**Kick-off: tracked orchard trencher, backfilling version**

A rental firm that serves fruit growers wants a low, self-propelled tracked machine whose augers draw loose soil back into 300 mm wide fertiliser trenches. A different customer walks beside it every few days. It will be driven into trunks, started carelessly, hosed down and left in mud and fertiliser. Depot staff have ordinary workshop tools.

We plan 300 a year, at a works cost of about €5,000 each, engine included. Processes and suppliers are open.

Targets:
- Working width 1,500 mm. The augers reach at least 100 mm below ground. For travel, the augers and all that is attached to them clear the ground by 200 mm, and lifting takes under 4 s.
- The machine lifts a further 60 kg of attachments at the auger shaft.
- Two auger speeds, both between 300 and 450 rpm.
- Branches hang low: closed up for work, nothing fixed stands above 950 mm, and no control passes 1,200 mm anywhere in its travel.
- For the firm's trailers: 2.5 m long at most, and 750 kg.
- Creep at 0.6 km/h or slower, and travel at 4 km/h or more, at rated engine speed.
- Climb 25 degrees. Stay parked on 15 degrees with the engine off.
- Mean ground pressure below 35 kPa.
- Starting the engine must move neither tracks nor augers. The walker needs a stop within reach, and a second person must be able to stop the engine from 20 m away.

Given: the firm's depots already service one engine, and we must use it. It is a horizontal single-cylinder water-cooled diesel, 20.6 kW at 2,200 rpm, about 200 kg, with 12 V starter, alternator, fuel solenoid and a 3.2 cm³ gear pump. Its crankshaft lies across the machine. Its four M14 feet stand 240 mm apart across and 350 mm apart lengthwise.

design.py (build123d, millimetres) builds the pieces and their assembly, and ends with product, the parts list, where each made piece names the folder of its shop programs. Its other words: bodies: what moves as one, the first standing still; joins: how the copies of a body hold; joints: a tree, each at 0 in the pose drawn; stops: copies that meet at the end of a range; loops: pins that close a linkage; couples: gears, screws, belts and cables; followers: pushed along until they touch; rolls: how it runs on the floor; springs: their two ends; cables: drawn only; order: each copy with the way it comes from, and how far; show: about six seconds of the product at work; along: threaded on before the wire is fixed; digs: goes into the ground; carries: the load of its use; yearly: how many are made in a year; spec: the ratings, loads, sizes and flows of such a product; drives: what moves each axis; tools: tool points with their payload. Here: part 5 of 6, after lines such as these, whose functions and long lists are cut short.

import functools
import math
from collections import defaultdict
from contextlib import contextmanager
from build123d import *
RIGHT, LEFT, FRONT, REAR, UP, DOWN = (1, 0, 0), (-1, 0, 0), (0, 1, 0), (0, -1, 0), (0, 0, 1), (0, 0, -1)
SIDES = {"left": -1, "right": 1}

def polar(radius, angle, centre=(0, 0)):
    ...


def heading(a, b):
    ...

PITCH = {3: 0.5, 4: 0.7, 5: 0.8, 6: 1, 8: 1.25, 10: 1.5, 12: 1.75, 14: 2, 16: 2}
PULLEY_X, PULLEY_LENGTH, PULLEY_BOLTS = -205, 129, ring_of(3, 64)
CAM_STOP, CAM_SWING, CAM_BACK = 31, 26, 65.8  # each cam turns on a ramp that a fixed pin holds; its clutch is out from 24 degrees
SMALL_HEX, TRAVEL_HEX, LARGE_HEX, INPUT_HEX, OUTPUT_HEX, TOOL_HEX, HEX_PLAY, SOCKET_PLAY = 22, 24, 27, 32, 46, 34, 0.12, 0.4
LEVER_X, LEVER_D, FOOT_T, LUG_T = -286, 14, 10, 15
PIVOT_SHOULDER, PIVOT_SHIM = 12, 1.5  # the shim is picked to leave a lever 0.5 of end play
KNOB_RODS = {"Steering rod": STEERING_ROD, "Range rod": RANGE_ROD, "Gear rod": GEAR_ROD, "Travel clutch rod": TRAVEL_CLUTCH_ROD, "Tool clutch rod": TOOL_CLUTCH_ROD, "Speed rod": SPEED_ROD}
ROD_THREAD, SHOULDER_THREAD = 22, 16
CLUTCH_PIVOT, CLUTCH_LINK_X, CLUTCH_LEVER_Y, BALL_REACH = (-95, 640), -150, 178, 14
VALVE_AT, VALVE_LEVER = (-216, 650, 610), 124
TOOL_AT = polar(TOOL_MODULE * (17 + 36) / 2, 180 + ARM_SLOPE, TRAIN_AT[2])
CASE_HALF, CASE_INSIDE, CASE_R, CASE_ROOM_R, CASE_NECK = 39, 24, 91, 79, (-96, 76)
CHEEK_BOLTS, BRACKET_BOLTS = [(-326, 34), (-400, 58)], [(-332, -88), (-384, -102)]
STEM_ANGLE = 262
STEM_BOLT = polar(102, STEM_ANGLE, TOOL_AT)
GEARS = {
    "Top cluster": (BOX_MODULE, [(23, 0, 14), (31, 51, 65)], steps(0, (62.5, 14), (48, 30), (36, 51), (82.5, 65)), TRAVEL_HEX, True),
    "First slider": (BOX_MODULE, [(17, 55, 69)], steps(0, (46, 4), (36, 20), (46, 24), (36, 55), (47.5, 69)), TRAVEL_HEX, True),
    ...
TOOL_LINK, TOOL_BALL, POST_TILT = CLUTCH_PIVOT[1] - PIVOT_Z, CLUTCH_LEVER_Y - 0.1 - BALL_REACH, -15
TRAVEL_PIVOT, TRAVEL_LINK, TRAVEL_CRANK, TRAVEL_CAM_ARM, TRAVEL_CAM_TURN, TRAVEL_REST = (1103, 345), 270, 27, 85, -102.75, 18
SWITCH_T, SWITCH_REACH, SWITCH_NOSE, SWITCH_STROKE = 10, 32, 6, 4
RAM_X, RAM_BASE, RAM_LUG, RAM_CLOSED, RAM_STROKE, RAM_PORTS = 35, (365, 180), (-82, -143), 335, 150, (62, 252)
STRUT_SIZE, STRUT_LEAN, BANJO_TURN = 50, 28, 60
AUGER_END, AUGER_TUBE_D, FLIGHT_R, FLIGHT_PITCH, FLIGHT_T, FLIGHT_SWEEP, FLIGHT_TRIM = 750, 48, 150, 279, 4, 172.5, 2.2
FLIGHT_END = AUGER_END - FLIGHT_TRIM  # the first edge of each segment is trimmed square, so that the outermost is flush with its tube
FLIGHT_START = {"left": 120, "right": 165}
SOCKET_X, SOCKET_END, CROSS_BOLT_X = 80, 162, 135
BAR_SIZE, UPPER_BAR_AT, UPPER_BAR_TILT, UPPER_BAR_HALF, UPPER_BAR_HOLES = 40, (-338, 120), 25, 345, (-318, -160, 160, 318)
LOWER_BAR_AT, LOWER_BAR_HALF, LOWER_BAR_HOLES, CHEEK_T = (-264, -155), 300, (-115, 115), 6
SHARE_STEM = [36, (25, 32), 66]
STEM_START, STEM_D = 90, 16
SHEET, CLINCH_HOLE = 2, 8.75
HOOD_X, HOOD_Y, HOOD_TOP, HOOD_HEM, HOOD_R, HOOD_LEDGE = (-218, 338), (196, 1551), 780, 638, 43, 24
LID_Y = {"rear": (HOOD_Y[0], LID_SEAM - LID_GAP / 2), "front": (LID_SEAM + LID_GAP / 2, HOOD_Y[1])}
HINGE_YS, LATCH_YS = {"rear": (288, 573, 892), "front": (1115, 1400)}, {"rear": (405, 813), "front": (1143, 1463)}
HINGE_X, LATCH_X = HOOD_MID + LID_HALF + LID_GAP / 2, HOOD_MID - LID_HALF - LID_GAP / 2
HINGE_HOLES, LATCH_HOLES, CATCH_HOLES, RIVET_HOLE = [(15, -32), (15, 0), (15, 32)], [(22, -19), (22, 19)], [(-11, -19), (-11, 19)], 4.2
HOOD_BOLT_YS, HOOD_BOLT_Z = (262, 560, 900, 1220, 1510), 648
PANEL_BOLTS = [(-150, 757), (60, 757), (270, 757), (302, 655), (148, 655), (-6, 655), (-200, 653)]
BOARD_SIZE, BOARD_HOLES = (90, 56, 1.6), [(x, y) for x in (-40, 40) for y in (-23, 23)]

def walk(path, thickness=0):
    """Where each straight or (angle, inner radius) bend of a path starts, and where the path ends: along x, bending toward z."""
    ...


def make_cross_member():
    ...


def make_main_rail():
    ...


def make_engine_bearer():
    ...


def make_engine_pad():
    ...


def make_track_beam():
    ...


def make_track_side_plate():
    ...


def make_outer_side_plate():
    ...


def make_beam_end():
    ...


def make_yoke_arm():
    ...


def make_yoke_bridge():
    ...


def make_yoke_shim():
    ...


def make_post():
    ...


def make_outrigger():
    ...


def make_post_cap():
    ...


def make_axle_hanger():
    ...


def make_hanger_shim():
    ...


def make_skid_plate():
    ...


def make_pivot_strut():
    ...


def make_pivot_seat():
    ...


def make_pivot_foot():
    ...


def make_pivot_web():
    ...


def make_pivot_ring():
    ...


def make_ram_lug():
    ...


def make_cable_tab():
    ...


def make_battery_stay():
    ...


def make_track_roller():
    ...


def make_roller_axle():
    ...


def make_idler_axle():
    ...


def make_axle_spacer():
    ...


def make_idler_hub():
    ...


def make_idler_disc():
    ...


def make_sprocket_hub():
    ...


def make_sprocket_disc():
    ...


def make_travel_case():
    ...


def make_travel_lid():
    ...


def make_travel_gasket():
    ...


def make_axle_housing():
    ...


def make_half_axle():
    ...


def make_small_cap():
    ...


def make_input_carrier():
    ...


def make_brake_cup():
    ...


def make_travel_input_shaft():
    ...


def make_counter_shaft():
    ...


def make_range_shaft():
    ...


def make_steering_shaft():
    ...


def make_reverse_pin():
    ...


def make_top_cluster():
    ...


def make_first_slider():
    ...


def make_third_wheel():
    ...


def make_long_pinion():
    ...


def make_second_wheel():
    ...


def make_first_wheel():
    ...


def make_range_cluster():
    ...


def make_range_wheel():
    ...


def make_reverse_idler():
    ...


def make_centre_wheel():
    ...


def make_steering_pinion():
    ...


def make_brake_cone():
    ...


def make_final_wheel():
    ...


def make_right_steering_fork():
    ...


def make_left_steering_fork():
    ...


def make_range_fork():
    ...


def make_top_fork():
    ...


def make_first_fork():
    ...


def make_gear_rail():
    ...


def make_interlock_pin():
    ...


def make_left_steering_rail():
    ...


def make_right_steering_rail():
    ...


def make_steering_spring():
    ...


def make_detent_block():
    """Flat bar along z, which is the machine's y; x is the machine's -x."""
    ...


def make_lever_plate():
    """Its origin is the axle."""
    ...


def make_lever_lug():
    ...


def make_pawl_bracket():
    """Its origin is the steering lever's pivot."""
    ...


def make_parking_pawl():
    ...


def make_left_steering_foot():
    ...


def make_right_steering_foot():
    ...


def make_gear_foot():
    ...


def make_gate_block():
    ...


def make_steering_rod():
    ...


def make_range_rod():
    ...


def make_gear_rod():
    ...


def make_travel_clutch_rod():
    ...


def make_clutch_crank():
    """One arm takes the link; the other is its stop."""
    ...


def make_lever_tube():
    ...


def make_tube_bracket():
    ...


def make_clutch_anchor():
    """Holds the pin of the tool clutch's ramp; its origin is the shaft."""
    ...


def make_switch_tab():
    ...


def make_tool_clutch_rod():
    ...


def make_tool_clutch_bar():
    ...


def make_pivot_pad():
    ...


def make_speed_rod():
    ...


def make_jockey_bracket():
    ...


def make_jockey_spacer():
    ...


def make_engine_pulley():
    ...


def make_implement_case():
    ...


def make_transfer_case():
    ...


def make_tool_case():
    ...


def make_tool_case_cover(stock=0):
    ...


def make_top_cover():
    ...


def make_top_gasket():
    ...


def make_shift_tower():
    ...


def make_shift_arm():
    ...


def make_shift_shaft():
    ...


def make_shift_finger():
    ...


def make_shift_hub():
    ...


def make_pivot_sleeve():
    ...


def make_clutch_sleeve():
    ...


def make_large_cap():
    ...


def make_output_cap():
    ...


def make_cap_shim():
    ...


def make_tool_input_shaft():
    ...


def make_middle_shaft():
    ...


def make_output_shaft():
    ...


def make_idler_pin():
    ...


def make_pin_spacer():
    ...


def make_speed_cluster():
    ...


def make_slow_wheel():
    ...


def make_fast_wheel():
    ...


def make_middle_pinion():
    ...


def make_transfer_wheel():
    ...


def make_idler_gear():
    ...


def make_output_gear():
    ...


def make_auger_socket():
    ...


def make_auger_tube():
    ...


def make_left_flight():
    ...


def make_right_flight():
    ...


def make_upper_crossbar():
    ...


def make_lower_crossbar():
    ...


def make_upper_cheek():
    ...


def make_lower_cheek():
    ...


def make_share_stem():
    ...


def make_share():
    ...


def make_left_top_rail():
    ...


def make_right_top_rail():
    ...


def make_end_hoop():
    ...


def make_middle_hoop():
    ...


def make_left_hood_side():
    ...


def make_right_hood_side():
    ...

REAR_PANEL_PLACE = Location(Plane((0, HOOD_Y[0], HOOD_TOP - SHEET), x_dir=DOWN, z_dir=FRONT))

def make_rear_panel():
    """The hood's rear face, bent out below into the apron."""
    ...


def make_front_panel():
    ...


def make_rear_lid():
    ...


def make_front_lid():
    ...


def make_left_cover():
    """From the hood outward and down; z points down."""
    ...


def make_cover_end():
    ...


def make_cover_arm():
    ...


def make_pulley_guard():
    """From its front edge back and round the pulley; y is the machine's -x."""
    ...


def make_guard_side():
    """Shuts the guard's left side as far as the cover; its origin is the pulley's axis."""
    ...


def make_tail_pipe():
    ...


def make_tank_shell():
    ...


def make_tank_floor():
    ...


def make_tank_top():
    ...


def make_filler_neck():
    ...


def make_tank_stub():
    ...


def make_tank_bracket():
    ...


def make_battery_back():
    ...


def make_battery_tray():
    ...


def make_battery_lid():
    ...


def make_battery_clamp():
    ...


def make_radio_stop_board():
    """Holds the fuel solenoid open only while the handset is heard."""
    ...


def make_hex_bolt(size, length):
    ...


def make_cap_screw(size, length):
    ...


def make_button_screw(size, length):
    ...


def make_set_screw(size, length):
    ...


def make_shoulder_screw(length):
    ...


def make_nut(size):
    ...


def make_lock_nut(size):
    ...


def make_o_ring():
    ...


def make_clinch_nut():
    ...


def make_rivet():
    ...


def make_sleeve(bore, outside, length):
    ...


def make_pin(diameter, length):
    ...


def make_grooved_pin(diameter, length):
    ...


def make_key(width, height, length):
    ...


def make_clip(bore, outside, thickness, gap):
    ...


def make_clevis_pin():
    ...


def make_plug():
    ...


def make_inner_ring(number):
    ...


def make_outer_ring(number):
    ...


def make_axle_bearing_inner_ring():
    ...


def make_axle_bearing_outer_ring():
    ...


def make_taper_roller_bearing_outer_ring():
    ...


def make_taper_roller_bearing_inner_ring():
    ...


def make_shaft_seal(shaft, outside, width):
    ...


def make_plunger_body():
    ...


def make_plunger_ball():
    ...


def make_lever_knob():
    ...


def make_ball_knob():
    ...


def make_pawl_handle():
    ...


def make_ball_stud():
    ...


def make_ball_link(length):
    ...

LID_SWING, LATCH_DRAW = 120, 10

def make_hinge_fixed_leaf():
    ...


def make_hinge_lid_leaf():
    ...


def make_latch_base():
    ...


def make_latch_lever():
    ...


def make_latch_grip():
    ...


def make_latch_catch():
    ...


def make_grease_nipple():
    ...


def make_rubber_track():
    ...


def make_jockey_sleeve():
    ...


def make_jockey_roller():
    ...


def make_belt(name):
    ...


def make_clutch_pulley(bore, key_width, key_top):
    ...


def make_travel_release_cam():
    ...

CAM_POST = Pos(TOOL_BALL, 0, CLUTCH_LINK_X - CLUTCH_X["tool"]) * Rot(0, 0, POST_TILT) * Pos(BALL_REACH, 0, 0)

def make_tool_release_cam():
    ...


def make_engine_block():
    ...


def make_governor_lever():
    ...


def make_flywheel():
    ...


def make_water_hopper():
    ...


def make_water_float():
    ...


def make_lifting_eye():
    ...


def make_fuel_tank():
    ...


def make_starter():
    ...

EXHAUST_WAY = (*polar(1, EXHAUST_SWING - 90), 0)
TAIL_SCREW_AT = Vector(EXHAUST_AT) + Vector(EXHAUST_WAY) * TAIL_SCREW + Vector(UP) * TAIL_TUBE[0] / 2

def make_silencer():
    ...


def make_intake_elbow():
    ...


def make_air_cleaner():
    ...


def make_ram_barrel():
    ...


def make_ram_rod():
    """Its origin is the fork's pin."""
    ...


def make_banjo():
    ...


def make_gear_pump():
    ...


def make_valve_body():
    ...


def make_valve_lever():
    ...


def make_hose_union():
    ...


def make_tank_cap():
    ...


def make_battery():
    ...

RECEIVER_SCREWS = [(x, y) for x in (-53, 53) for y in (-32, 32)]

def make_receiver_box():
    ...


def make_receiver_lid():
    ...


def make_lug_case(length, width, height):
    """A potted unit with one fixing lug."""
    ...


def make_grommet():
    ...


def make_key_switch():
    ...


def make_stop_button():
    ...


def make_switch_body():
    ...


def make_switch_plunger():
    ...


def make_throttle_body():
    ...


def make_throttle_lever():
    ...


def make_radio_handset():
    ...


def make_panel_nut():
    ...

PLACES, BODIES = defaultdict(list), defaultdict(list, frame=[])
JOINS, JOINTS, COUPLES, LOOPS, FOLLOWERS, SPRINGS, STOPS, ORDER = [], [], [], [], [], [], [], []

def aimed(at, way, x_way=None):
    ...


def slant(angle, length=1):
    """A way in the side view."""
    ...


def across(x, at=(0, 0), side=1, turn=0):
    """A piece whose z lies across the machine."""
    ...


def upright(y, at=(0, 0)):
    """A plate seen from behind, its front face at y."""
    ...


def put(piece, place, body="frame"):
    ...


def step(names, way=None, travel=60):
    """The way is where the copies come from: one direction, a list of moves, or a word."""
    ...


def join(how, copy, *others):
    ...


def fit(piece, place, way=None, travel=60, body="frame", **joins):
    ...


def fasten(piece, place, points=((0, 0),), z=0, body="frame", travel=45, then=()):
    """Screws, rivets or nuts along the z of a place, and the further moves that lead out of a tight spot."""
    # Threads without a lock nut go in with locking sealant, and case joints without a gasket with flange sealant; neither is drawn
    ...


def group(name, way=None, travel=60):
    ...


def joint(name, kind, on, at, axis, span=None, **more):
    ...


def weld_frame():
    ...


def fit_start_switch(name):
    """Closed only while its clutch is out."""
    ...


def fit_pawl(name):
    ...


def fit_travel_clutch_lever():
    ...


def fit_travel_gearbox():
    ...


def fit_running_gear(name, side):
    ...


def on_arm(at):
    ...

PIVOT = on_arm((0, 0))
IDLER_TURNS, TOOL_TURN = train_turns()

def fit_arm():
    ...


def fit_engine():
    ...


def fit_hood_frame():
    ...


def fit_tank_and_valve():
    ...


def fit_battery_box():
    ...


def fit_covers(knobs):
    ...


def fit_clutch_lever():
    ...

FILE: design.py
def fit_hood():
    fit("Rear panel", REAR_PANEL_PLACE, EXHAUST_WAY, 130)
    fasten("Button screw M8x10", upright(HOOD_Y[0]), PANEL_BOLTS[3:6], travel=900)
    fasten("Button screw M8x10", upright(HOOD_Y[0]), PANEL_BOLTS[:3] + PANEL_BOLTS[6:], travel=16, then=[(0, 0, 220)])
    fit("Front panel", upright(HOOD_Y[1]), FRONT, 20)
    fasten("Button screw M8x10", aimed((0, HOOD_Y[1], 0), FRONT, RIGHT), [(x, -z) for x, z in PANEL_BOLTS])

    def rivets(x, y, holes, body="frame", way=1):
        fasten("Rivet 4x4", Pos(x, y, HOOD_TOP + 2), [(way * u, v) for u, v in holes], body=body)

    with group("left hood side", UP, 160):
        fit("Left hood side", aimed((HOOD_X[0], 0, HOOD_HEM), RIGHT, UP))
        for y in LATCH_YS["rear"] + LATCH_YS["front"]:
            fit("Latch catch", Pos(LATCH_X, y, HOOD_TOP), UP, 20)
            rivets(LATCH_X, y, CATCH_HOLES)
    with group("right hood side", UP, 160):
        fit("Right hood side", aimed((HOOD_X[1], 0, HOOD_HEM), LEFT, UP))
        for name in LID_Y:
            body = name + " lid"
            fit(body.capitalize(), Pos(0, 0, HOOD_TOP - SHEET), UP, 20, body)
            for y in HINGE_YS[name]:
                leaves = step([put("Hinge fixed leaf", Pos(HINGE_X, y, HOOD_TOP)), put("Hinge lid leaf", Pos(HINGE_X, y, HOOD_TOP), body)], UP, 20)
                rivets(HINGE_X, y, HINGE_HOLES)
                rivets(HINGE_X, y, HINGE_HOLES, body, -1)
            STOPS.append({"joint": body, "at": LID_SWING, "between": leaves})
    for x, side in zip(HOOD_X, SIDES.values()):
        fasten("Button screw M6x12", across(x, (0, HOOD_BOLT_Z), side), [(y, 0) for y in HOOD_BOLT_YS], travel=16)
    for name in LID_Y:
        body, latches = name + " lid", {}
        for k, y in enumerate(LATCH_YS[name], 1):
            latch, place = f"{name} latch {k}", Pos(LATCH_X, y, HOOD_TOP)
            parts = step([put("Latch base", place, body), put("Latch lever", place, latch), put("Latch grip", place, latch)], [(-6, 0, 0), (0, 0, 40)])
            join("press", parts[2], parts[1])
            rivets(LATCH_X, y, LATCH_HOLES, body)
            joint(latch, "slide", body, (LATCH_X + 28, y, HOOD_TOP + 11), LEFT, [0, LATCH_DRAW], holds_by=parts[:2])  # a toggle that swings past centre
            latches[latch] = LATCH_DRAW
        joint(body, "hinge", "frame", (HINGE_X, HINGE_YS[name][0], HOOD_TOP + 4), FRONT, [0, LID_SWING], after=latches)


def fit_tool():
    for name, at, tilt, bolts, lengths in (("Upper", UPPER_BAR_AT, UPPER_BAR_TILT, CHEEK_BOLTS, (100, 130)), ("Lower", LOWER_BAR_AT, 90, BRACKET_BOLTS, (100, 100))):
        with group(name.lower() + " crossbar", UP if name == "Upper" else DOWN, 100):
            bar = fit(name + " crossbar", across(0, on_arm(at), 1, tilt), body="lift")
            for x in (-CASE_HALF - CHEEK_T, CASE_HALF):
                fit(name + " cheek", across(x, PIVOT), slant(tilt - 90) if name == "Upper" else REAR, 20, "lift", weld=bar)
        for (y, z), length in zip(bolts, lengths):
            fasten(f"Bolt M10x{length}", across(-CASE_HALF - CHEEK_T, PIVOT, -1), [(y, -z)], body="lift", travel=length + 10)
        fasten("Nut M10", across(CASE_HALF + CHEEK_T, PIVOT), bolts, body="lift", travel=20)
    place = aimed((0, *polar(STEM_START, STEM_ANGLE, on_arm(TOOL_AT))), slant(STEM_ANGLE - 90), slant(STEM_ANGLE))
    with group("share", slant(STEM_ANGLE), 40):
        stem = fit("Share stem", place, body="lift")
        blade = place * walk(SHARE_STEM)[2] * Pos(-14, 0, -14)
        fit("Share", blade, tuple(-Plane(blade).z_dir), 20, "lift", weld=stem)
    fasten("Bolt M6x50", across(-18, on_arm(STEM_BOLT), -1), body="lift", travel=60)
    fasten("Lock nut M6", across(CASE_INSIDE, on_arm(STEM_BOLT)), body="lift", travel=20)
    for name, side in SIDES.items():
        at, out = on_arm(TOOL_AT), (side, 0, 0)
        with group(name + " auger", out, 190):
            tube = fit("Auger tube", across(side * SOCKET_END, at, side), body="augers")
            last = []
            for k in range(4):
                place = across(side * (FLIGHT_END - k * FLIGHT_PITCH * FLIGHT_SWEEP / 360), at, -side, FLIGHT_START[name] + k * FLIGHT_SWEEP)
                last = [fit(name.title() + " flight", place, slant(FLIGHT_START[name] + (k + 0.5) * FLIGHT_SWEEP), 160, "augers", weld=[tube, *last])]
            fit("Auger socket", across(0, at, side, TOOL_TURN), (-side, 0, 0), 20, "augers", weld=tube)
        for piece, turn, travel in (("Bright bolt M10x60", 90, 70), ("Lock nut M10", 270, 20)):
            fasten(piece, aimed((side * CROSS_BOLT_X, *polar(OUTPUT_HEX / 2, TOOL_TURN + turn, at)), slant(TOOL_TURN + turn)), body="augers", travel=travel)


def lay_out():
    weld_frame()
    levers = fit_travel_gearbox()
    for name, side in SIDES.items():
        fit_pawl(name)
        fit_running_gear(name, side)
    fit_travel_clutch_lever()
    fit_arm()
    fit_start_switch("tool")
    fit_engine()
    fit_hood_frame()
    levers.append(fit_tank_and_valve())
    fit_battery_box()
    fit_covers(levers)
    fit_hood()
    fit_clutch_lever()
    fit_tool()


lay_out()


def copies(name, piece):
    return [place * piece for place in PLACES[name]]


if __name__ == "__main__":
    assembly = Compound(children=[
        *copies("Cross member", make_cross_member()),  # Cross member
        *copies("Main rail", make_main_rail()),  # Main rail
        *copies("Track side plate", make_track_side_plate()),  # Track side plate
        *copies("Track beam", make_track_beam()),  # Track beam
        *copies("Beam end", make_beam_end()),  # Beam end
        *copies("Outer side plate", make_outer_side_plate()),  # Outer side plate
        *copies("Axle hanger", make_axle_hanger()),  # Axle hanger
        *copies("Pivot strut", make_pivot_strut()),  # Pivot strut
        *copies("Pivot seat", make_pivot_seat()),  # Pivot seat
        *copies("Skid plate", make_skid_plate()),  # Skid plate
        *copies("Engine bearer", make_engine_bearer()),  # Engine bearer
        *copies("Engine pad", make_engine_pad()),  # Engine pad
        *copies("Outrigger", make_outrigger()),  # Outrigger
        *copies("Post", make_post()),  # Post
        *copies("Post cap", make_post_cap()),  # Post cap
        *copies("Jockey bracket", make_jockey_bracket()),  # Jockey bracket
        *copies("Tube bracket", make_tube_bracket()),  # Tube bracket
        *copies("Lever tube", make_lever_tube()),  # Lever tube
        *copies("Switch tab", make_switch_tab()),  # Switch tab
        *copies("Cable tab", make_cable_tab()),  # Cable tab
        *copies("Ram lug", make_ram_lug()),  # Ram lug
        *copies("Battery stay", make_battery_stay()),  # Battery stay
        *copies("Grommet", make_grommet()),  # Grommet
        *copies("Travel case", make_travel_case()),  # Travel case
        *copies("Brake cup", make_brake_cup()),  # Brake cup
        *copies("Final wheel", make_final_wheel()),  # Final wheel
        *copies("Axle housing", make_axle_housing()),  # Axle housing
        *copies("Half axle", make_half_axle()),  # Half axle
        *copies("Bearing 6207 inner ring", make_axle_bearing_inner_ring()),  # Bearing 6207 inner ring
        *copies("Bearing 6207 outer ring", make_axle_bearing_outer_ring()),  # Bearing 6207 outer ring
        *copies("Circlip 35", make_clip(33, 41, 1.5, 3)),  # Circlip 35
        *copies("Shaft seal 35x72x10", make_shaft_seal(35, 72, 10)),  # Shaft seal 35x72x10
        *copies("Key 10x8x40", make_key(10, 8, 40)),  # Key 10x8x40
        *copies("Bolt M10x30", make_hex_bolt(10, 30)),  # Bolt M10x30
        *copies("Set screw M8x10", make_set_screw(8, 10)),  # Set screw M8x10
        *copies("Centre wheel", make_centre_wheel()),  # Centre wheel
        *copies("Steering pinion", make_steering_pinion()),  # Steering pinion
        *copies("Brake cone", make_brake_cone()),  # Brake cone
        *copies("Left steering fork", make_left_steering_fork()),  # Left steering fork
        *copies("Right steering fork", make_right_steering_fork()),  # Right steering fork
        *copies("Steering shaft", make_steering_shaft()),  # Steering shaft
        *copies("Spring pin 5x45", make_pin(5, 45)),  # Spring pin 5x45
        *copies("Steering spring", make_steering_spring()),  # Steering spring
        *copies("Left steering rail", make_left_steering_rail()),  # Left steering rail
        *copies("Shaft seal 20x30x7", make_shaft_seal(20, 30, 7)),  # Shaft seal 20x30x7

        *copies("Spring pin 6x40", make_pin(6, 40)),  # Spring pin 6x40
        *copies("Right steering rail", make_right_steering_rail()),  # Right steering rail
        *copies("Shaft seal 14x24x7", make_shaft_seal(14, 24, 7)),  # Shaft seal 14x24x7
        *copies("Detent block", make_detent_block()),  # Detent block
        *copies("Interlock pin", make_interlock_pin()),  # Interlock pin
        *copies("Bolt M8x90", make_hex_bolt(8, 90)),  # Bolt M8x90
        *copies("Range cluster", make_range_cluster()),  # Range cluster
        *copies("Range wheel", make_range_wheel()),  # Range wheel
        *copies("Range fork", make_range_fork()),  # Range fork
        *copies("Long pinion", make_long_pinion()),  # Long pinion
        *copies("Range shaft", make_range_shaft()),  # Range shaft
        *copies("Spring pin 6x32", make_pin(6, 32)),  # Spring pin 6x32
        *copies("Gear rail", make_gear_rail()),  # Gear rail
        *copies("Third wheel", make_third_wheel()),  # Third wheel
        *copies("Second wheel", make_second_wheel()),  # Second wheel
        *copies("First wheel", make_first_wheel()),  # First wheel
        *copies("Counter shaft", make_counter_shaft()),  # Counter shaft
        *copies("Top cluster", make_top_cluster()),  # Top cluster
        *copies("Top fork", make_top_fork()),  # Top fork
        *copies("First slider", make_first_slider()),  # First slider
        *copies("First fork", make_first_fork()),  # First fork
        *copies("Travel input shaft", make_travel_input_shaft()),  # Travel input shaft
        *copies("Reverse idler", make_reverse_idler()),  # Reverse idler
        *copies("Bush 16x22x14", make_sleeve(16.1, 22, 14)),  # Bush 16x22x14
        *copies("Reverse pin", make_reverse_pin()),  # Reverse pin
        *copies("E-clip 12", make_clip(12, 23, 1.3, 10.4)),  # E-clip 12
        *copies("Input carrier", make_input_carrier()),  # Input carrier
        *copies("Bearing 6206 inner ring", make_inner_ring("6206")),  # Bearing 6206 inner ring
        *copies("Bearing 6206 outer ring", make_outer_ring("6206")),  # Bearing 6206 outer ring
        *copies("Circlip 62", make_clip(55, 64.9, 2, 8)),  # Circlip 62
        *copies("Shaft seal 30x47x7", make_shaft_seal(30, 47, 7)),  # Shaft seal 30x47x7
        *copies("Bolt M6x60", make_hex_bolt(6, 60)),  # Bolt M6x60
        *copies("Grooved pin 6x24", make_grooved_pin(6, 24)),  # Grooved pin 6x24
        *copies("Bearing 6204 inner ring", make_inner_ring("6204")),  # Bearing 6204 inner ring
        *copies("Bearing 6204 outer ring", make_outer_ring("6204")),  # Bearing 6204 outer ring
        *copies("Small cap", make_small_cap()),  # Small cap
        *copies("Bolt M6x20", make_hex_bolt(6, 20)),  # Bolt M6x20
        *copies("Bolt M6x35", make_hex_bolt(6, 35)),  # Bolt M6x35
        *copies("Plunger body", make_plunger_body()),  # Plunger body
        *copies("Plunger ball", make_plunger_ball()),  # Plunger ball
        *copies("Plug M16", make_plug()),  # Plug M16
        *copies("Travel gasket", make_travel_gasket()),  # Travel gasket
        *copies("Travel lid", make_travel_lid()),  # Travel lid
        *copies("Bolt M8x20", make_hex_bolt(8, 20)),  # Bolt M8x20
        *copies("Breather M16", make_plug()),  # Breather M16
        *copies("Key 8x7x50", make_key(8, 7, 50)),  # Key 8x7x50
        *copies("Travel clutch pulley", make_clutch_pulley(30, 8, 18.3)),  # Travel clutch pulley
        *copies("Travel release cam", make_travel_release_cam()),  # Travel release cam
        *copies("Switch body", make_switch_body()),  # Switch body
        *copies("Switch plunger", make_switch_plunger()),  # Switch plunger
        *copies("Lever plate", make_lever_plate()),  # Lever plate
        *copies("Pawl bracket", make_pawl_bracket()),  # Pawl bracket
        *copies("Lever lug", make_lever_lug()),  # Lever lug
        *copies("Hanger shim", make_hanger_shim()),  # Hanger shim
        *copies("Bolt M12x30", make_hex_bolt(12, 30)),  # Bolt M12x30
        *copies("Bolt M12x40", make_hex_bolt(12, 40)),  # Bolt M12x40
        *copies("Gate block", make_gate_block()),  # Gate block
        *copies("Shoulder screw 12x40", make_shoulder_screw(40)),  # Shoulder screw 12x40
        *copies("Right steering foot", make_right_steering_foot()),  # Right steering foot
        *copies("Steering rod", make_steering_rod()),  # Steering rod
        *copies("Shoulder screw 12x12", make_shoulder_screw(12)),  # Shoulder screw 12x12
        *copies("Shim washer 12x18x1.5", make_sleeve(12, 18, 1.5)),  # Shim washer 12x18x1.5
        *copies("Grooved pin 8x30", make_grooved_pin(8, 30)),  # Grooved pin 8x30
        *copies("Left steering foot", make_left_steering_foot()),  # Left steering foot
        *copies("Gear foot", make_gear_foot()),  # Gear foot
        *copies("Range rod", make_range_rod()),  # Range rod
        *copies("Grooved pin 8x24", make_grooved_pin(8, 24)),  # Grooved pin 8x24
        *copies("Gear rod", make_gear_rod()),  # Gear rod
        *copies("Parking pawl", make_parking_pawl()),  # Parking pawl
        *copies("Track roller", make_track_roller()),  # Track roller
        *copies("Roller axle", make_roller_axle()),  # Roller axle
        *copies("Bearing 6204-2RS inner ring", make_inner_ring("6204-2RS")),  # Bearing 6204-2RS inner ring
        *copies("Bearing 6204-2RS outer ring", make_outer_ring("6204-2RS")),  # Bearing 6204-2RS outer ring
        *copies("Axle spacer", make_axle_spacer()),  # Axle spacer
        *copies("Shim washer 13x30x1.5", make_sleeve(13, 30, 1.5)),  # Shim washer 13x30x1.5
        *copies("Bolt M12x25", make_hex_bolt(12, 25)),  # Bolt M12x25
        *copies("Bolt M16x60", make_hex_bolt(16, 60)),  # Bolt M16x60
        *copies("Nut M16", make_nut(16)),  # Nut M16
        *copies("Idler disc", make_idler_disc()),  # Idler disc
        *copies("Idler hub", make_idler_hub()),  # Idler hub
        *copies("Idler axle", make_idler_axle()),  # Idler axle
        *copies("Yoke bridge", make_yoke_bridge()),  # Yoke bridge
        *copies("Yoke arm", make_yoke_arm()),  # Yoke arm
        *copies("Yoke shim", make_yoke_shim()),  # Yoke shim
        *copies("Bolt M10x20", make_hex_bolt(10, 20)),  # Bolt M10x20
        *copies("Key 8x7x56", make_key(8, 7, 56)),  # Key 8x7x56
        *copies("Sprocket hub", make_sprocket_hub()),  # Sprocket hub
        *copies("Sprocket disc", make_sprocket_disc()),  # Sprocket disc
        *copies("Washer 13.5x44x4", make_sleeve(13.5, 44, 4)),  # Washer 13.5x44x4
        *copies("Rubber track", make_rubber_track()),  # Rubber track
        *copies("Travel clutch rod", make_travel_clutch_rod()),  # Travel clutch rod
        *copies("Washer 14x28x2.5", make_sleeve(14.2, 28, 2.5)),  # Washer 14x28x2.5
        *copies("Lever knob", make_lever_knob()),  # Lever knob
        *copies("Clutch crank", make_clutch_crank()),  # Clutch crank
        *copies("Spring pin 5x36", make_pin(5, 36)),  # Spring pin 5x36
        *copies("Long link stud", make_ball_stud()),  # Long link stud
        *copies("Long link", make_ball_link(TRAVEL_LINK)),  # Long link
        *copies("Ram barrel", make_ram_barrel()),  # Ram barrel
        *copies("Ram rod", make_ram_rod()),  # Ram rod
        *copies("Implement case", make_implement_case()),  # Implement case
        *copies("Speed cluster", make_speed_cluster()),  # Speed cluster
        *copies("Tool input shaft", make_tool_input_shaft()),  # Tool input shaft
        *copies("Slow wheel", make_slow_wheel()),  # Slow wheel
        *copies("Middle pinion", make_middle_pinion()),  # Middle pinion
        *copies("Fast wheel", make_fast_wheel()),  # Fast wheel
        *copies("Middle shaft", make_middle_shaft()),  # Middle shaft
        *copies("Bearing NJ205 inner ring", make_inner_ring("NJ205")),  # Bearing NJ205 inner ring
        *copies("Bearing NJ205 outer ring", make_outer_ring("NJ205")),  # Bearing NJ205 outer ring
        *copies("Large cap", make_large_cap()),  # Large cap
        *copies("Clutch sleeve", make_clutch_sleeve()),  # Clutch sleeve
        *copies("Shaft seal 30x62x7", make_shaft_seal(30, 62, 7)),  # Shaft seal 30x62x7
        *copies("Pivot sleeve", make_pivot_sleeve()),  # Pivot sleeve
        *copies("Bearing 6205 inner ring", make_inner_ring("6205")),  # Bearing 6205 inner ring
        *copies("Bearing 6205 outer ring", make_outer_ring("6205")),  # Bearing 6205 outer ring
        *copies("Sealing cap 40x7", make_pin(40, 7)),  # Sealing cap 40x7
        *copies("Bolt M8x25", make_hex_bolt(8, 25)),  # Bolt M8x25
        *copies("Dowel 8x20", make_pin(8, 20)),  # Dowel 8x20
        *copies("Tool case", make_tool_case()),  # Tool case
        *copies("Idler pin", make_idler_pin()),  # Idler pin
        *copies("Idler gear", make_idler_gear()),  # Idler gear
        *copies("Bearing NA6904 inner ring", make_inner_ring("NA6904")),  # Bearing NA6904 inner ring
        *copies("Bearing NA6904 outer ring", make_outer_ring("NA6904")),  # Bearing NA6904 outer ring
        *copies("Pin spacer", make_pin_spacer()),  # Pin spacer
        *copies("O-ring 16x2.5", make_o_ring()),  # O-ring 16x2.5
        *copies("Output gear", make_output_gear()),  # Output gear
        *copies("Tool case cover", make_tool_case_cover()),  # Tool case cover
        *copies("Bolt M8x30", make_hex_bolt(8, 30)),  # Bolt M8x30
        *copies("Bolt M6x25", make_hex_bolt(6, 25)),  # Bolt M6x25
        *copies("Output shaft", make_output_shaft()),  # Output shaft
        *copies("Bearing 30208 inner ring", make_taper_roller_bearing_inner_ring()),  # Bearing 30208 inner ring
        *copies("Bearing 30208 outer ring", make_taper_roller_bearing_outer_ring()),  # Bearing 30208 outer ring
        *copies("Cap shim", make_cap_shim()),  # Cap shim
        *copies("Output cap", make_output_cap()),  # Output cap
        *copies("Shaft seal 40x62x7", make_shaft_seal(40, 62, 7)),  # Shaft seal 40x62x7
        *copies("Socket plug M12", make_set_screw(12, 10)),  # Socket plug M12
        *copies("Dowel 10x24", make_pin(10, 24)),  # Dowel 10x24
        *copies("Transfer case", make_transfer_case()),  # Transfer case
        *copies("Socket screw M12x30", make_cap_screw(12, 30)),  # Socket screw M12x30
        *copies("Socket screw M8x25", make_cap_screw(8, 25)),  # Socket screw M8x25
        *copies("Transfer wheel", make_transfer_wheel()),  # Transfer wheel
        *copies("Bolt M10x25", make_hex_bolt(10, 25)),  # Bolt M10x25
        *copies("Top gasket", make_top_gasket()),  # Top gasket
        *copies("Top cover", make_top_cover()),  # Top cover
        *copies("Shift tower", make_shift_tower()),  # Shift tower
        *copies("Bolt M8x16", make_hex_bolt(8, 16)),  # Bolt M8x16
        *copies("Shift arm", make_shift_arm()),  # Shift arm
        *copies("Shift shaft", make_shift_shaft()),  # Shift shaft
        *copies("Shift finger", make_shift_finger()),  # Shift finger
        *copies("Shift hub", make_shift_hub()),  # Shift hub
        *copies("Speed rod", make_speed_rod()),  # Speed rod
        *copies("Ball knob", make_ball_knob()),  # Ball knob
        *copies("Pivot ring", make_pivot_ring()),  # Pivot ring
        *copies("Pivot web", make_pivot_web()),  # Pivot web
        *copies("Pivot foot", make_pivot_foot()),  # Pivot foot
        *copies("Clutch anchor", make_clutch_anchor()),  # Clutch anchor
        *copies("Grooved pin 6x16", make_grooved_pin(6, 16)),  # Grooved pin 6x16
        *copies("Grease nipple M6", make_grease_nipple()),  # Grease nipple M6
        *copies("Tool clutch pulley", make_clutch_pulley(30, 8, 18.3)),  # Tool clutch pulley
        *copies("Tool release cam", make_tool_release_cam()),  # Tool release cam
        *copies("Clevis pin 25x60", make_clevis_pin()),  # Clevis pin 25x60
        *copies("Banjo", make_banjo()),  # Banjo
        *copies("Engine block", make_engine_block()),  # Engine block
        *copies("Water hopper", make_water_hopper()),  # Water hopper
        *copies("Fuel tank", make_fuel_tank()),  # Fuel tank
        *copies("Starter", make_starter()),  # Starter
        *copies("Silencer", make_silencer()),  # Silencer
        *copies("Intake elbow", make_intake_elbow()),  # Intake elbow
        *copies("Air cleaner", make_air_cleaner()),  # Air cleaner
        *copies("Water float", make_water_float()),  # Water float
        *copies("Lifting eye", make_lifting_eye()),  # Lifting eye
        *copies("Gear pump", make_gear_pump()),  # Gear pump
        *copies("Flywheel", make_flywheel()),  # Flywheel
        *copies("Governor lever", make_governor_lever()),  # Governor lever
        *copies("Bolt M14x40", make_hex_bolt(14, 40)),  # Bolt M14x40
        *copies("Engine pulley", make_engine_pulley()),  # Engine pulley
        *copies("Travel belt", make_belt("travel")),  # Travel belt
        *copies("Jockey sleeve", make_jockey_sleeve()),  # Jockey sleeve
        *copies("Jockey roller", make_jockey_roller()),  # Jockey roller
        *copies("Bolt M12x90", make_hex_bolt(12, 90)),  # Bolt M12x90
        *copies("Washer 13x24x2.5", make_sleeve(13, 24, 2.5)),  # Washer 13x24x2.5
        *copies("Lock nut M12", make_lock_nut(12)),  # Lock nut M12
        *copies("Tool belt", make_belt("tool")),  # Tool belt
        *copies("Jockey spacer", make_jockey_spacer()),  # Jockey spacer
        *copies("Bolt M12x150", make_hex_bolt(12, 150)),  # Bolt M12x150
        *copies("Left top rail", make_left_top_rail()),  # Left top rail
        *copies("Right top rail", make_right_top_rail()),  # Right top rail
        *copies("End hoop", make_end_hoop()),  # End hoop
        *copies("Pivot pad", make_pivot_pad()),  # Pivot pad
        *copies("Weld nut M8", make_nut(8)),  # Weld nut M8
        *copies("Middle hoop", make_middle_hoop()),  # Middle hoop
        *copies("Cover arm", make_cover_arm()),  # Cover arm
        *copies("Weld nut M6", make_nut(6)),  # Weld nut M6
        *copies("Tail pipe", make_tail_pipe()),  # Tail pipe
        *copies("Button screw M6x12", make_button_screw(6, 12)),  # Button screw M6x12
        *copies("Tank shell", make_tank_shell()),  # Tank shell
        *copies("Tank floor", make_tank_floor()),  # Tank floor
        *copies("Tank top", make_tank_top()),  # Tank top
        *copies("Filler neck", make_filler_neck()),  # Filler neck
        *copies("Tank stub", make_tank_stub()),  # Tank stub
        *copies("Tank bracket", make_tank_bracket()),  # Tank bracket
        *copies("Hose union", make_hose_union()),  # Hose union
        *copies("Tank cap", make_tank_cap()),  # Tank cap
        *copies("Valve body", make_valve_body()),  # Valve body
        *copies("Valve lever", make_valve_lever()),  # Valve lever
        *copies("Battery back", make_battery_back()),  # Battery back
        *copies("Battery tray", make_battery_tray()),  # Battery tray
        *copies("Clinch nut M6", make_clinch_nut()),  # Clinch nut M6
        *copies("Receiver box", make_receiver_box()),  # Receiver box
        *copies("Bolt M5x16", make_hex_bolt(5, 16)),  # Bolt M5x16
        *copies("Lock nut M5", make_lock_nut(5)),  # Lock nut M5
        *copies("Radio stop board", make_radio_stop_board()),  # Radio stop board
        *copies("Cap screw M3x8", make_cap_screw(3, 8)),  # Cap screw M3x8
        *copies("Receiver lid", make_receiver_lid()),  # Receiver lid
        *copies("Cap screw M3x10", make_cap_screw(3, 10)),  # Cap screw M3x10
        *copies("Regulator", make_lug_case(50, 40, 24)),  # Regulator
        *copies("Fuse holder", make_lug_case(40, 24, 20)),  # Fuse holder
        *copies("Start relay", make_lug_case(35, 28, 28)),  # Start relay
        *copies("Battery", make_battery()),  # Battery
        *copies("Spacer 9x20x12", make_sleeve(9, 20, 12)),  # Spacer 9x20x12
        *copies("Battery clamp", make_battery_clamp()),  # Battery clamp
        *copies("Lock nut M8", make_lock_nut(8)),  # Lock nut M8
        *copies("Battery lid", make_battery_lid()),  # Battery lid
        *copies("Pulley guard", make_pulley_guard()),  # Pulley guard
        *copies("Guard side", make_guard_side()),  # Guard side
        *copies("Left cover", make_left_cover()),  # Left cover
        *copies("Cover end", make_cover_end()),  # Cover end
        *copies("Key switch", make_key_switch()),  # Key switch
        *copies("Stop button", make_stop_button()),  # Stop button
        *copies("Throttle body", make_throttle_body()),  # Throttle body
        *copies("Throttle lever", make_throttle_lever()),  # Throttle lever
        *copies("Panel nut M22", make_panel_nut()),  # Panel nut M22
        *copies("Button screw M6x25", make_button_screw(6, 25)),  # Button screw M6x25
        *copies("Pawl handle", make_pawl_handle()),  # Pawl handle
        *copies("Radio handset", make_radio_handset()),  # Radio handset
        *copies("Handset magnet", make_pin(30, 4)),  # Handset magnet
        *copies("Rear panel", make_rear_panel()),  # Rear panel
        *copies("Button screw M8x10", make_button_screw(8, 10)),  # Button screw M8x10
        *copies("Front panel", make_front_panel()),  # Front panel
        *copies("Left hood side", make_left_hood_side()),  # Left hood side
        *copies("Latch catch", make_latch_catch()),  # Latch catch
        *copies("Rivet 4x4", make_rivet()),  # Rivet 4x4
        *copies("Right hood side", make_right_hood_side()),  # Right hood side
        *copies("Rear lid", make_rear_lid()),  # Rear lid
        *copies("Hinge fixed leaf", make_hinge_fixed_leaf()),  # Hinge fixed leaf
        *copies("Hinge lid leaf", make_hinge_lid_leaf()),  # Hinge lid leaf
        *copies("Front lid", make_front_lid()),  # Front lid
        *copies("Latch base", make_latch_base()),  # Latch base
        *copies("Latch lever", make_latch_lever()),  # Latch lever
        *copies("Latch grip", make_latch_grip()),  # Latch grip
        *copies("Tool clutch bar", make_tool_clutch_bar()),  # Tool clutch bar
        *copies("Tool clutch rod", make_tool_clutch_rod()),  # Tool clutch rod
        *copies("Cap screw M10x16", make_cap_screw(10, 16)),  # Cap screw M10x16
        *copies("Ball stud", make_ball_stud()),  # Ball stud
        *copies("Ball link", make_ball_link(TOOL_LINK)),  # Ball link
        *copies("Upper crossbar", make_upper_crossbar()),  # Upper crossbar
        *copies("Upper cheek", make_upper_cheek()),  # Upper cheek
        *copies("Bolt M10x100", make_hex_bolt(10, 100)),  # Bolt M10x100
        *copies("Bolt M10x130", make_hex_bolt(10, 130)),  # Bolt M10x130
        *copies("Nut M10", make_nut(10)),  # Nut M10
        *copies("Lower crossbar", make_lower_crossbar()),  # Lower crossbar
        *copies("Lower cheek", make_lower_cheek()),  # Lower cheek
        *copies("Share stem", make_share_stem()),  # Share stem
        *copies("Share", make_share()),  # Share
        *copies("Bolt M6x50", make_hex_bolt(6, 50)),  # Bolt M6x50
        *copies("Lock nut M6", make_lock_nut(6)),  # Lock nut M6
        *copies("Auger tube", make_auger_tube()),  # Auger tube
        *copies("Left flight", make_left_flight()),  # Left flight
        *copies("Auger socket", make_auger_socket()),  # Auger socket
        *copies("Bright bolt M10x60", make_hex_bolt(10, 60)),  # Bright bolt M10x60
        *copies("Lock nut M10", make_lock_nut(10)),  # Lock nut M10
        *copies("Right flight", make_right_flight()),  # Right flight
    ])

S235, S355, DC01, IRON, GEAR_STEEL, SHAFT_STEEL, C45 = "mild steel S235", "structural steel S355", "steel DC01", "cast iron", "case-hardening steel 16MnCr5", "alloy steel 42CrMo4", "steel C45"  # 42CrMo4 is bought quenched and tempered
BLACK, GREEN, BLUE, RED, CASE_PAINT, ZINC, BARE = "#1b1e24 paint", "#0d6a3e paint", "#0b62c9 paint", "#c4323a paint", "#1f2a2c paint", "zinc steel", "steel"

MADE = {
    (S235, BLACK): "Cross member, Cable tab, Jockey bracket, Engine bearer, Engine pad, Track beam, Track side plate, Outer side plate, Beam end, Yoke arm, Yoke bridge, Post, Outrigger, Post cap, Axle hanger, "
    "Pivot seat, Pivot foot, Pivot web, Pivot ring, Ram lug, Battery stay, Idler hub, Lever tube, Tube bracket, Clutch anchor, Switch tab, Lever lug, Pivot pad, Shift hub, "
    "Left flight, Right flight, Upper crossbar, Lower crossbar, Upper cheek, Lower cheek, Left top rail, Right top rail, End hoop, Middle hoop, Cover arm, Battery back, Battery clamp",
    (S355, BLACK): "Main rail, Pivot strut, Skid plate, Idler disc, Sprocket hub, Lever plate, Pawl bracket, Share, Share stem, Auger socket, Auger tube, Speed rod, Travel clutch rod",
    ("wear steel 450 HB", BLACK): "Sprocket disc",
    (S235, CASE_PAINT): "Travel lid, Detent block, Tool case cover, Top cover, Shift tower",
    (S235, ZINC): "Axle spacer, Jockey spacer, Gate block",
    (S355, ZINC): "Left steering foot, Right steering foot, Gear foot, Steering rod, Range rod, Gear rod, Tool clutch rod, Tool clutch bar, Clutch crank, Parking pawl",
    (S355, BARE): "Shift arm, Shift shaft, Pin spacer",
    (DC01, BARE): "Cap shim",
    (DC01, ZINC): "Hanger shim, Yoke shim",
    (S235, BLUE): "Tank shell, Tank floor, Tank top, Filler neck, Tank stub, Tank bracket",
    (DC01, GREEN): "Left hood side, Right hood side, Rear panel, Front panel, Rear lid, Front lid, Left cover, Cover end",
    (DC01, "#30353f paint"): "Pulley guard, Guard side, Battery lid",
    (DC01, BLACK): "Battery tray",
    (IRON, CASE_PAINT): "Travel case, Axle housing, Small cap, Input carrier, Implement case, Transfer case, Tool case, Large cap, Output cap, Pivot sleeve, Clutch sleeve",
    (IRON, BLACK): "Track roller, Engine pulley",
    (IRON, BARE): "Brake cup",
    (GEAR_STEEL, BARE): ", ".join([*GEARS, "Shift finger", "Interlock pin", "Brake cone"]),
    (SHAFT_STEEL, BARE): "Half axle, Travel input shaft, Counter shaft, Range shaft, Steering shaft, Reverse pin, Tool input shaft, Middle shaft, Output shaft, Idler pin",
    (C45, BARE): "Roller axle, Idler axle, Right steering fork, Left steering fork, Range fork, Top fork, First fork",
    (SHAFT_STEEL, ZINC): "Gear rail, Left steering rail, Right steering rail",
    ("stainless steel 304", "stainless steel"): "Tail pipe",
    ("spring steel", BARE): "Steering spring",
    ("cork", "cork"): "Travel gasket, Top gasket",
    ("FR4", "green plastic"): "Radio stop board",
}


def thread(size, start, end, male=False, pitch=None):
    return {"male": male, "d": size, "pitch": pitch or PITCH[size], "from": list(start), "to": list(end)}


def unit(name, material, finish, grams, *threads, **more):
    return {"bought": name, "material": material, "finish": finish, "grams": grams, **({"threads": list(threads)} if threads else {}), **more}


ENGINE = "single-cylinder water-cooled diesel engine, 20.6 kW at 2200 rpm, 12 V starter, alternator, fuel solenoid and 3.2 cm3 gear pump"
RAM = "hydraulic cylinder 50/30 x 150, eye and fork for 25 mm pins, 180 bar"
VALVE = "hand lever 4/3 spool valve, spring centred, relief 120 bar"
LATCH, HINGE, PLUNGER, LINK = "toggle latch 4001 with U-bolt, 1000 N", "stop hinge 90 x 46 x 2, 120 degrees", "ball plunger M10 x 19, steel, heavy spring, 55 to 105 N", "link with two DIN 71802 ball joints 16 M10, {} between centres"
JOCKEY = "flat belt idler pulley 140 x 56 on two sealed ball bearings, for an M12 bolt"
HANDSET = "433 MHz stop handset with latching button, cells and holding magnet, paired with the receiver module"
THROTTLE, SWITCH = "hand throttle with friction disc and Bowden cable, for a 22 mm hole", "sealed plunger switch M12, sprung, normally open, 12 V 5 A"
CLUTCH = "dry plate clutch in a 3-groove B pulley, 224 pitch diameter, with release cam, bore {}"

PIECES = {name: {"folder": name.lower().replace(" ", "_"), "material": material, "finish": finish} for (material, finish), names in MADE.items() for name in names.split(", ")}
for rod_name, rod_path in KNOB_RODS.items():
    rod_end = walk(rod_path)[-1]
    PIECES[rod_name]["threads"] = [thread(LEVER_D, rod_end.position, (rod_end * Pos(-ROD_THREAD, 0, 0)).position, True)]
STANDARDS = {"Bolt": ("ISO4017", "blackened steel"), "Bright bolt": ("ISO4017", ZINC), "Cap screw": ("ISO4762", ZINC), "Button screw": ("ISO7380", ZINC), "Set screw": ("ISO4026", "blackened steel"),
             "Nut": ("ISO4032", ZINC), "Clinch nut": ("CLINCH", ZINC), "Rivet": ("RIVET", ZINC), "E-clip": ("DIN6799", BARE),
             "Lock nut": ("ISO7040", ZINC), "Weld nut": ("ISO4032", BLACK), "O-ring": ("ORING", "black rubber"), "Socket screw": ("ISO4762", "blackened steel"), "Dowel": ("ISO2338", BARE)}
for piece_name in PLACES:
    kind, _, size = piece_name.rpartition(" ")
    if kind in STANDARDS:
        PIECES[piece_name] = {"bought": f"{STANDARDS[kind][0]} {size}", "finish": STANDARDS[kind][1]}
for ring, share in (("inner", 0.4), ("outer", 0.6)):
    PIECES.update({f"Bearing {number} {ring} ring": {"bought": "BEARING " + number} for number in ("6204", "6205")})
    PIECES[f"Bearing NA6904 {ring} ring"] = unit("needle roller bearing NA6904 with inner ring, 20 x 37 x 30", "bearing steel 100Cr6", BARE, 140 * share)
    PIECES[f"Bearing NJ205 {ring} ring"] = unit("cylindrical roller bearing NJ205 E, 25 x 52 x 15, C 32.5 kN", "bearing steel 100Cr6", BARE, 140 * share)
    PIECES[f"Bearing 6204-2RS {ring} ring"] = unit("deep-groove ball bearing 6204-2RS, sealed and greased, 20 x 47 x 14", "bearing steel 100Cr6", BARE, 110 * share)
    PIECES[f"Bearing 6206 {ring} ring"] = unit("deep-groove ball bearing 6206, 30 x 62 x 16", "bearing steel 100Cr6", BARE, 200 * share)
    PIECES[f"Bearing 6207 {ring} ring"] = unit("deep-groove ball bearing 6207, 35 x 72 x 17", "bearing steel 100Cr6", BARE, 290 * share)
    PIECES[f"Bearing 30208 {ring} ring"] = unit("taper roller bearing 30208, 40 x 80 x 19.75", "bearing steel 100Cr6", BARE, {"inner": 281, "outer": 139}[ring])
PIECES.update({
    **{f"Key {size}": unit(f"parallel key DIN 6885 A {size}", C45, BARE, grams) for size, grams in (("10x8x40", 24), ("8x7x56", 24), ("8x7x50", 21))},
    **{f"Spring pin {size}": unit(f"spring pin ISO 8752 {size}", "spring steel", "blackened steel", 5) for size in ("6x32", "6x40", "5x36", "5x45")},
    **{f"Shaft seal {size}": unit(f"rotary shaft seal {size}, type AS, nbr", "rubber NBR", "black rubber", grams) for size, grams in (("35x72x10", 25), ("30x47x7", 18), ("30x62x7", 25), ("40x62x7", 25), ("14x24x7", 4), ("20x30x7", 6))},
    **{f"Shoulder screw 12x{length}": unit(f"shoulder screw ISO 7379 12 x {length}, M10 with locking patch", "steel", "blackened steel", 22 + length, thread(10, (0, 0, 0), (0, 0, -SHOULDER_THREAD), True)) for length in (PIVOT_SHOULDER, 40)},
    **{f"Grooved pin {size}": unit(f"half-length grooved pin ISO 8745 {size}", "steel", BARE, grams) for size, grams in (("6x16", 4), ("6x24", 5), ("8x24", 9), ("8x30", 12))},
    "Spacer 9x20x12": unit("spacer sleeve 9x20x12", "steel", ZINC, 20),
    "Washer 13x24x2.5": {"bought": "ISO7089 M12", "finish": ZINC},
    "Washer 14x28x2.5": unit("thrust washer 14.2 x 28 x 2.5", "steel", BLACK, 9),
    "Shim washer 12x18x1.5": unit("shim washer DIN 988 12 x 18 x 1.5", "steel", BARE, 2),
    "Shim washer 13x30x1.5": unit("shim washer 13 x 30 x 1.5", "steel", ZINC, 7),
    "Circlip 62": unit("internal circlip DIN 472 62 x 2", "spring steel", "blackened steel", 11, flexible=True),
    "Socket plug M12": unit("hexagon socket drain plug M12 with thread sealant", "steel", "blackened steel", 7, thread(12, (0, 0, 0), (0, 0, -10), True)),
    "Washer 13.5x44x4": unit("large washer ISO 7094 M12", "steel", ZINC, 43),
    "Bush 16x22x14": unit("sintered bush 16 x 22 x 14", "sintered bronze", "bronze", 17),
    "Circlip 35": unit("external circlip DIN 471 35 x 1.5", "spring steel", "blackened steel", 4, flexible=True),
    "Sealing cap 40x7": unit("sealing end cap 40 x 7, nbr", "rubber NBR", "black rubber", 16),
    "Plug M16": unit("drain plug M16 with sealing ring", "steel", ZINC, 40, thread(16, (0, 0, 0), (0, 0, -10), True)),
    "Breather M16": unit("filler and breather plug M16", "steel", "blackened steel", 35, thread(16, (0, 0, 0), (0, 0, -10), True)),
    "Grease nipple M6": unit("grease nipple DIN 71412 A M6", "steel", ZINC, 4, thread(6, (0, 0, 0), (0, 0, -6), True)),
    "Clevis pin 25x60": unit("clevis pin ISO 2341 B 25 x 60, hardened", "steel", ZINC, 290),
    "Plunger body": unit(PLUNGER, "steel", "blackened steel", 9, thread(10, (0, 0, -19), (0, 0, 0), True)),
    "Plunger ball": unit(PLUNGER, "hardened steel", BARE, 1),
    "Lever knob": unit("tapered lever knob M14", "bakelite", "#d8404a plastic", 28, thread(LEVER_D, (0, 0, 0), (0, 0, 20))),
    "Ball knob": unit("ball knob 40, M14", "bakelite", "#b03840 plastic", 30, thread(LEVER_D, (0, 0, 0), (0, 0, 20))),
    **{name: unit(LINK.format(length), "steel", ZINC, 20, thread(10, (0, 0, BALL_REACH), (0, 0, BALL_REACH + 10), True)) for name, length in (("Ball stud", TOOL_LINK), ("Long link stud", TRAVEL_LINK))},
    "Ball link": unit(LINK.format(TOOL_LINK), "steel", "blackened steel", 95),
    "Long link": unit(LINK.format(TRAVEL_LINK), "steel", "blackened steel", 140),
    "Pawl handle": unit("steel ball handle 25 with M6 stud", "steel", ZINC, 72, thread(6, (0, 0, 0), (0, 0, -9), True)),
    "Throttle body": unit(THROTTLE, "zinc", BLACK, 180, thread(22, (0, 0, 0), (0, 0, -25), True, 1)),
    "Throttle lever": unit(THROTTLE, "steel", BLACK, 80),
    "Switch body": unit(SWITCH, "brass", ZINC, 35, thread(12, (0, 0, 0), (0, 0, SWITCH_T), True)),
    "Switch plunger": unit(SWITCH, "steel", BARE, 4),
    "Start relay": unit("sealed starter relay 12 V 40 A, normally open", "PA6", "black plastic", 40),
    "Radio handset": unit(HANDSET, "ABS", "yellow plastic", 140),
    "Handset magnet": unit(HANDSET, "neodymium magnet", ZINC, 20),
    "Hinge fixed leaf": unit(HINGE, "steel", GREEN, 55),
    "Hinge lid leaf": unit(HINGE, "steel", GREEN, 38),
    "Latch base": unit(LATCH, "steel", ZINC, 22),
    "Latch lever": unit(LATCH, "steel", ZINC, 28),
    "Latch grip": unit(LATCH, "PVC", "#d8404a plastic", 4),
    "Latch catch": unit("catch plate for toggle latch 4001", "steel", ZINC, 16),
    "Rubber track": unit("rubber track 180 x 72 x 41 with steel cores and cords", "rubber", "#38393c rubber", 36000),
    "Travel belt": unit("cogged raw-edge V-belt BX, 17 x 11, pitch length 1760", "rubber", "black rubber", 330),
    "Tool belt": unit("cogged raw-edge V-belt BX85, 17 x 11, pitch length 2200", "rubber", "black rubber", 410),
    "Jockey sleeve": unit(JOCKEY, "steel", ZINC, 300),
    "Jockey roller": unit(JOCKEY, "steel", ZINC, 1400),
    "Travel clutch pulley": unit(CLUTCH.format("30, short arm"), IRON, BLACK, 10500),
    "Travel release cam": unit(CLUTCH.format("30, short arm"), "steel", BLACK, 1200, thread(10, (TRAVEL_CAM_ARM, 0, CAM_BACK), (TRAVEL_CAM_ARM, 0, 54))),
    "Tool clutch pulley": unit(CLUTCH.format(30), IRON, BLACK, 10500),
    "Tool release cam": unit(CLUTCH.format(30), "steel", BLACK, 1500, thread(10, CAM_POST.position, (CAM_POST * Pos(20, 0, 0)).position)),
    "Engine block": unit(ENGINE, IRON, "#2c3432 paint", 112000),
    "Flywheel": unit(ENGINE, IRON, BLACK, 56000, *[thread(10, (*p, -PULLEY_X), (*p, -PULLEY_X - 25)) for p in PULLEY_BOLTS]),
    "Governor lever": unit(ENGINE, "steel", ZINC, 45),
    "Water hopper": unit(ENGINE, IRON, RED, 11000),
    "Water float": unit(ENGINE, "steel", "#8a6a66 paint", 35),
    "Lifting eye": unit(ENGINE, "steel", "brass", 70),
    "Fuel tank": unit(ENGINE, "steel", RED, 4500),
    "Starter": unit(ENGINE, "steel", BLACK, 7000),
    "Silencer": unit(ENGINE, "steel", "#9a9b9c paint", 4500, thread(6, TAIL_SCREW_AT + Vector(DOWN) * 2, TAIL_SCREW_AT + Vector(DOWN) * 13)),
    "Intake elbow": unit(ENGINE, "steel", BLACK, 1800),
    "Air cleaner": unit(ENGINE, "steel", "#c4c8cc paint", 2400),
    "Gear pump": unit(ENGINE, "aluminium", "aluminium", 2200),
    "Ram barrel": unit(RAM, "steel", "#a02a22 paint", 3500, *[thread(16, (x, 0, 44), (x, 0, 31), pitch=1.5) for x in RAM_PORTS]),
    "Ram rod": unit(RAM, "steel, hard chromed", "chrome", 2500),
    "Banjo": unit("banjo hose fitting M16 x 1.5", "steel", "brass", 130, thread(16, (0, 0, 0), (0, 0, -12), True, 1.5)),
    "Valve body": unit(VALVE, IRON, BLACK, 2200),
    "Valve lever": unit(VALVE, "steel", ZINC, 150, thread(LEVER_D, (0, 0, VALVE_LEVER), (0, 0, VALVE_LEVER - ROD_THREAD), True)),
    "Tank cap": unit("push-on breather cap for a 44 neck, nbr", "rubber NBR", "black rubber", 35),
    "Hose union": unit("hose end with ISO 8434-1 cutting-ring union 16S", "steel", ZINC, 110),
    "Battery": unit("lead-acid starter battery 12 V 60 Ah 540 A, case L2", "PP", "black plastic", 15000),
    "Receiver box": unit("IP65 box 116 x 74 x 38 with glands", "ABS", "black plastic", 90, *[thread(3, (*p, z), (*p, z - 7.5)) for points, z in ((BOARD_HOLES, 9), (RECEIVER_SCREWS, 38)) for p in points]),
    "Receiver lid": unit("clear lid of IP65 box 116 x 74, with its gasket", "PC", "clear", 30),
    "Regulator": unit("potted rectifier regulator 14 V 15 A", "aluminium", "aluminium", 110),
    "Fuse holder": unit("sealed blade fuse holder with 25 A fuse", "PA6", "black plastic", 25),
    "Grommet": unit("rubber grommet for a 44 hole, bore 36", "rubber", "black rubber", 9),
    "Key switch": unit("key starter switch 12 V 30 A, 22 mm", "zinc", "chrome", 90, thread(22, (0, 0, 0), (0, 0, -45), True, 1)),
    "Stop button": unit("latching emergency stop button 10 A, normally closed, 22 mm", "PA6", "red plastic", 50, thread(22, (0, 0, 0), (0, 0, -45), True, 1)),
    "Panel nut M22": unit("panel nut M22 x 1", "brass", ZINC, 14, thread(22, (0, 0, 0), (0, 0, 6), pitch=1)),
})


def cable(diameter, finish, *points, start="frame", end="frame"):
    """A hose or lead from corner to corner, each rounded from five diameters away, or less where its legs are short; its start and its last bend are on the bodies named."""
    spots = [Vector(p) for p in points]
    legs = [b - a for a, b in zip(spots, spots[1:])]
    through = [[start, list(spots[0]), list(legs[0].normalized())]]
    for corner, into, out in zip(spots[1:], legs, legs[1:]):
        lead = min(5 * diameter, *[leg.length * (0.9 if leg in (legs[0], legs[-1]) else 0.48) for leg in (into, out)])
        through += [[end if corner is spots[-2] else "frame", list(corner + leg.normalized() * side * lead), list(leg.normalized())] for side, leg in ((-1, into), (1, out))]
    return {"d": diameter, "finish": finish, "through": [*through, [end, list(spots[-1]), list(legs[-1].normalized())]]}


def ram_port(k):
    slope = heading(RAM_BASE, on_arm(RAM_LUG))
    return (RAM_X + 57, *polar(-30, slope + BANJO_TURN, polar(RAM_PORTS[k], slope, RAM_BASE)))


HOSE, PLUS, MINUS = "black rubber", "red plastic", "black plastic"

product = {
    "name": "Tracked orchard trencher with backfill augers",
    "yearly": 300,
    "pieces": PIECES,
    "bodies": BODIES,
    "joins": JOINS,
    "joints": JOINTS,
    "stops": STOPS,
    "loops": LOOPS,
    "couples": COUPLES,
    "followers": FOLLOWERS,
    "springs": SPRINGS,
    "rolls": {"along": FRONT, "wheels": []},  # it runs on its two tracks, 648 for a turn of the sprockets
    "drives": [
        {"joint": "crank", "by": ["Engine block-1", "Flywheel-1"], "rated": 89, "peak": 100, "speed": 13200},
        {"joint": "lift", "by": ["Ram barrel-1", "Ram rod-1"], "rated": 2000, "peak": 2400, "speed": 20},  # raising at 100 and 120 bar on the shortest lever, 107
    ],
    "tools": [{"on": "Upper crossbar-1", "at": [0, *on_arm(TOOL_AT)], "payload_kg": 60}],
    "carries": [{"on": ["Upper crossbar-1"], "newtons": 600}],

    "digs": [name for name in BODIES["augers"] if "flight" in name or "Auger" in name] + ["Share-1", "Share stem-1", "Tool case-1", "Tool case cover-1"],
    # 12 V rail: battery 60 Ah, 540 A; flywheel alternator 14 V 15 A through the regulator; the engine block is the return.
    # Controls: 25 A fuse, stop button, key switch, 2.5 mm2. The latched stop button leaves both fuel solenoid and starter dead.
    # Starter, 200 A: 25 mm2 leads from the battery. Its solenoid, 25 A to pull in and 8 A to hold: fuse, start relay, 4 mm2.
    # Start relay's coil, 0.2 A: the key's start contact and both clutch switches in series, so it cranks only with both clutches out.
    # Fuel solenoid, 1 A, shut without current: the key's run contact and the relay on the radio stop board. Key, stop button and handset each stop the engine.
    # Oil, 6.7 l/min at up to 120 bar: tank, pump, valve, ram and back.
    "cables": [
        cable(18, HOSE, (288, 1380, 405), (214, 1380, 405), (200, 1250, 420), (234, 1130, 427), (234, 1020, 427), (275, 975, 470), (275, 930, 470)),  # tank to pump
        cable(14, HOSE, (275, 830, 470), (275, 770, 470), (275, 547, 273), (-256, 547, 273), (-236, 664, 420), (-236, 664, 572)),  # pump to valve
        cable(14, HOSE, (-236, 636, 572), (-240, 636, 440), (-268, 533, 273), (275, 533, 273), (272, 700, 345), (234, 980, 411), (234, 1130, 411), (205, 1440, 480), (288, 1440, 480)),  # valve to tank
        cable(12, HOSE, (-236, 606, 602), (-236, 560, 596), (-40, 492, 335), (70, 480, 310), (92, 385, 266), ram_port(0), end="ram"),  # raise
        cable(12, HOSE, (-258, 606, 602), (-254, 560, 602), (-232, 520, 592), (-40, 455, 358), (80, 440, 345), (94, 210, 345), ram_port(1), end="ram"),  # lower
        cable(10, PLUS, (513, 486, 537), (500, 520, 570), (420, 654, 561), (292, 654, 561), (316, 1004, 577), (228, 1004, 577), (180, 1035, 545), (134, 1035, 545)),  # battery to starter
        cable(10, MINUS, (513, 666, 537), (485, 666, 560), (298, 666, 560), (280, 780, 545), (237, 780, 545)),  # battery to block
        cable(5, PLUS, (513, 486, 537), (505, 520, 585), (420, 660, 574), (312, 660, 574), (326, 722, 560), (326, 722, 512)),  # battery to fuse
        cable(4, PLUS, (326, 750, 500), (324, 790, 500), (318, 1018, 586), (-195, 1018, 586), (-188, 815, 597), (-370, 815, 597), (-370, 709, 564), (-406, 709, 564)),  # fuse to stop button
        cable(3, PLUS, (-406, 629, 560), (-375, 629, 560), (-375, 440, 560), (-375, 440, 622), (-232, 440, 622), (-222, 425, 598), (-160, 410, 598), (-160, 176, 598), (-182, 176, 600)),  # key to tool clutch switch
        cable(3, PLUS, (-182, 176, 592), (-154, 176, 592), (-160, 400, 592), (-195, 520, 645), (-195, 985, 645), (-158, 1025, 640), (-150, 1120, 600), (-150, 1470, 545), (-181, 1470, 414), (-181, 1443, 414)),  # to travel clutch switch
        cable(3, PLUS, (-181, 1443, 406), (-181, 1478, 406), (-144, 1478, 545), (-144, 1060, 600), (-100, 1008, 598), (312, 1008, 598), (300, 720, 530), (290, 660, 506), (308, 660, 506)),  # to start relay's coil
        cable(3, MINUS, (308, 645, 506), (280, 645, 506), (262, 780, 535), (237, 780, 543)),  # start relay's coil to block
        cable(5, PLUS, (316, 725, 500), (296, 725, 496), (296, 660, 494), (308, 660, 494)),  # fuse to start relay
        cable(5, PLUS, (322, 670, 500), (320, 695, 520), (310, 780, 540), (322, 1010, 586), (170, 1012, 588), (160, 1050, 520), (130, 1045, 526)),  # start relay to starter solenoid
        cable(4, PLUS, (-406, 703, 554), (-385, 700, 550), (-385, 643, 550), (-406, 639, 554)),  # stop button to key
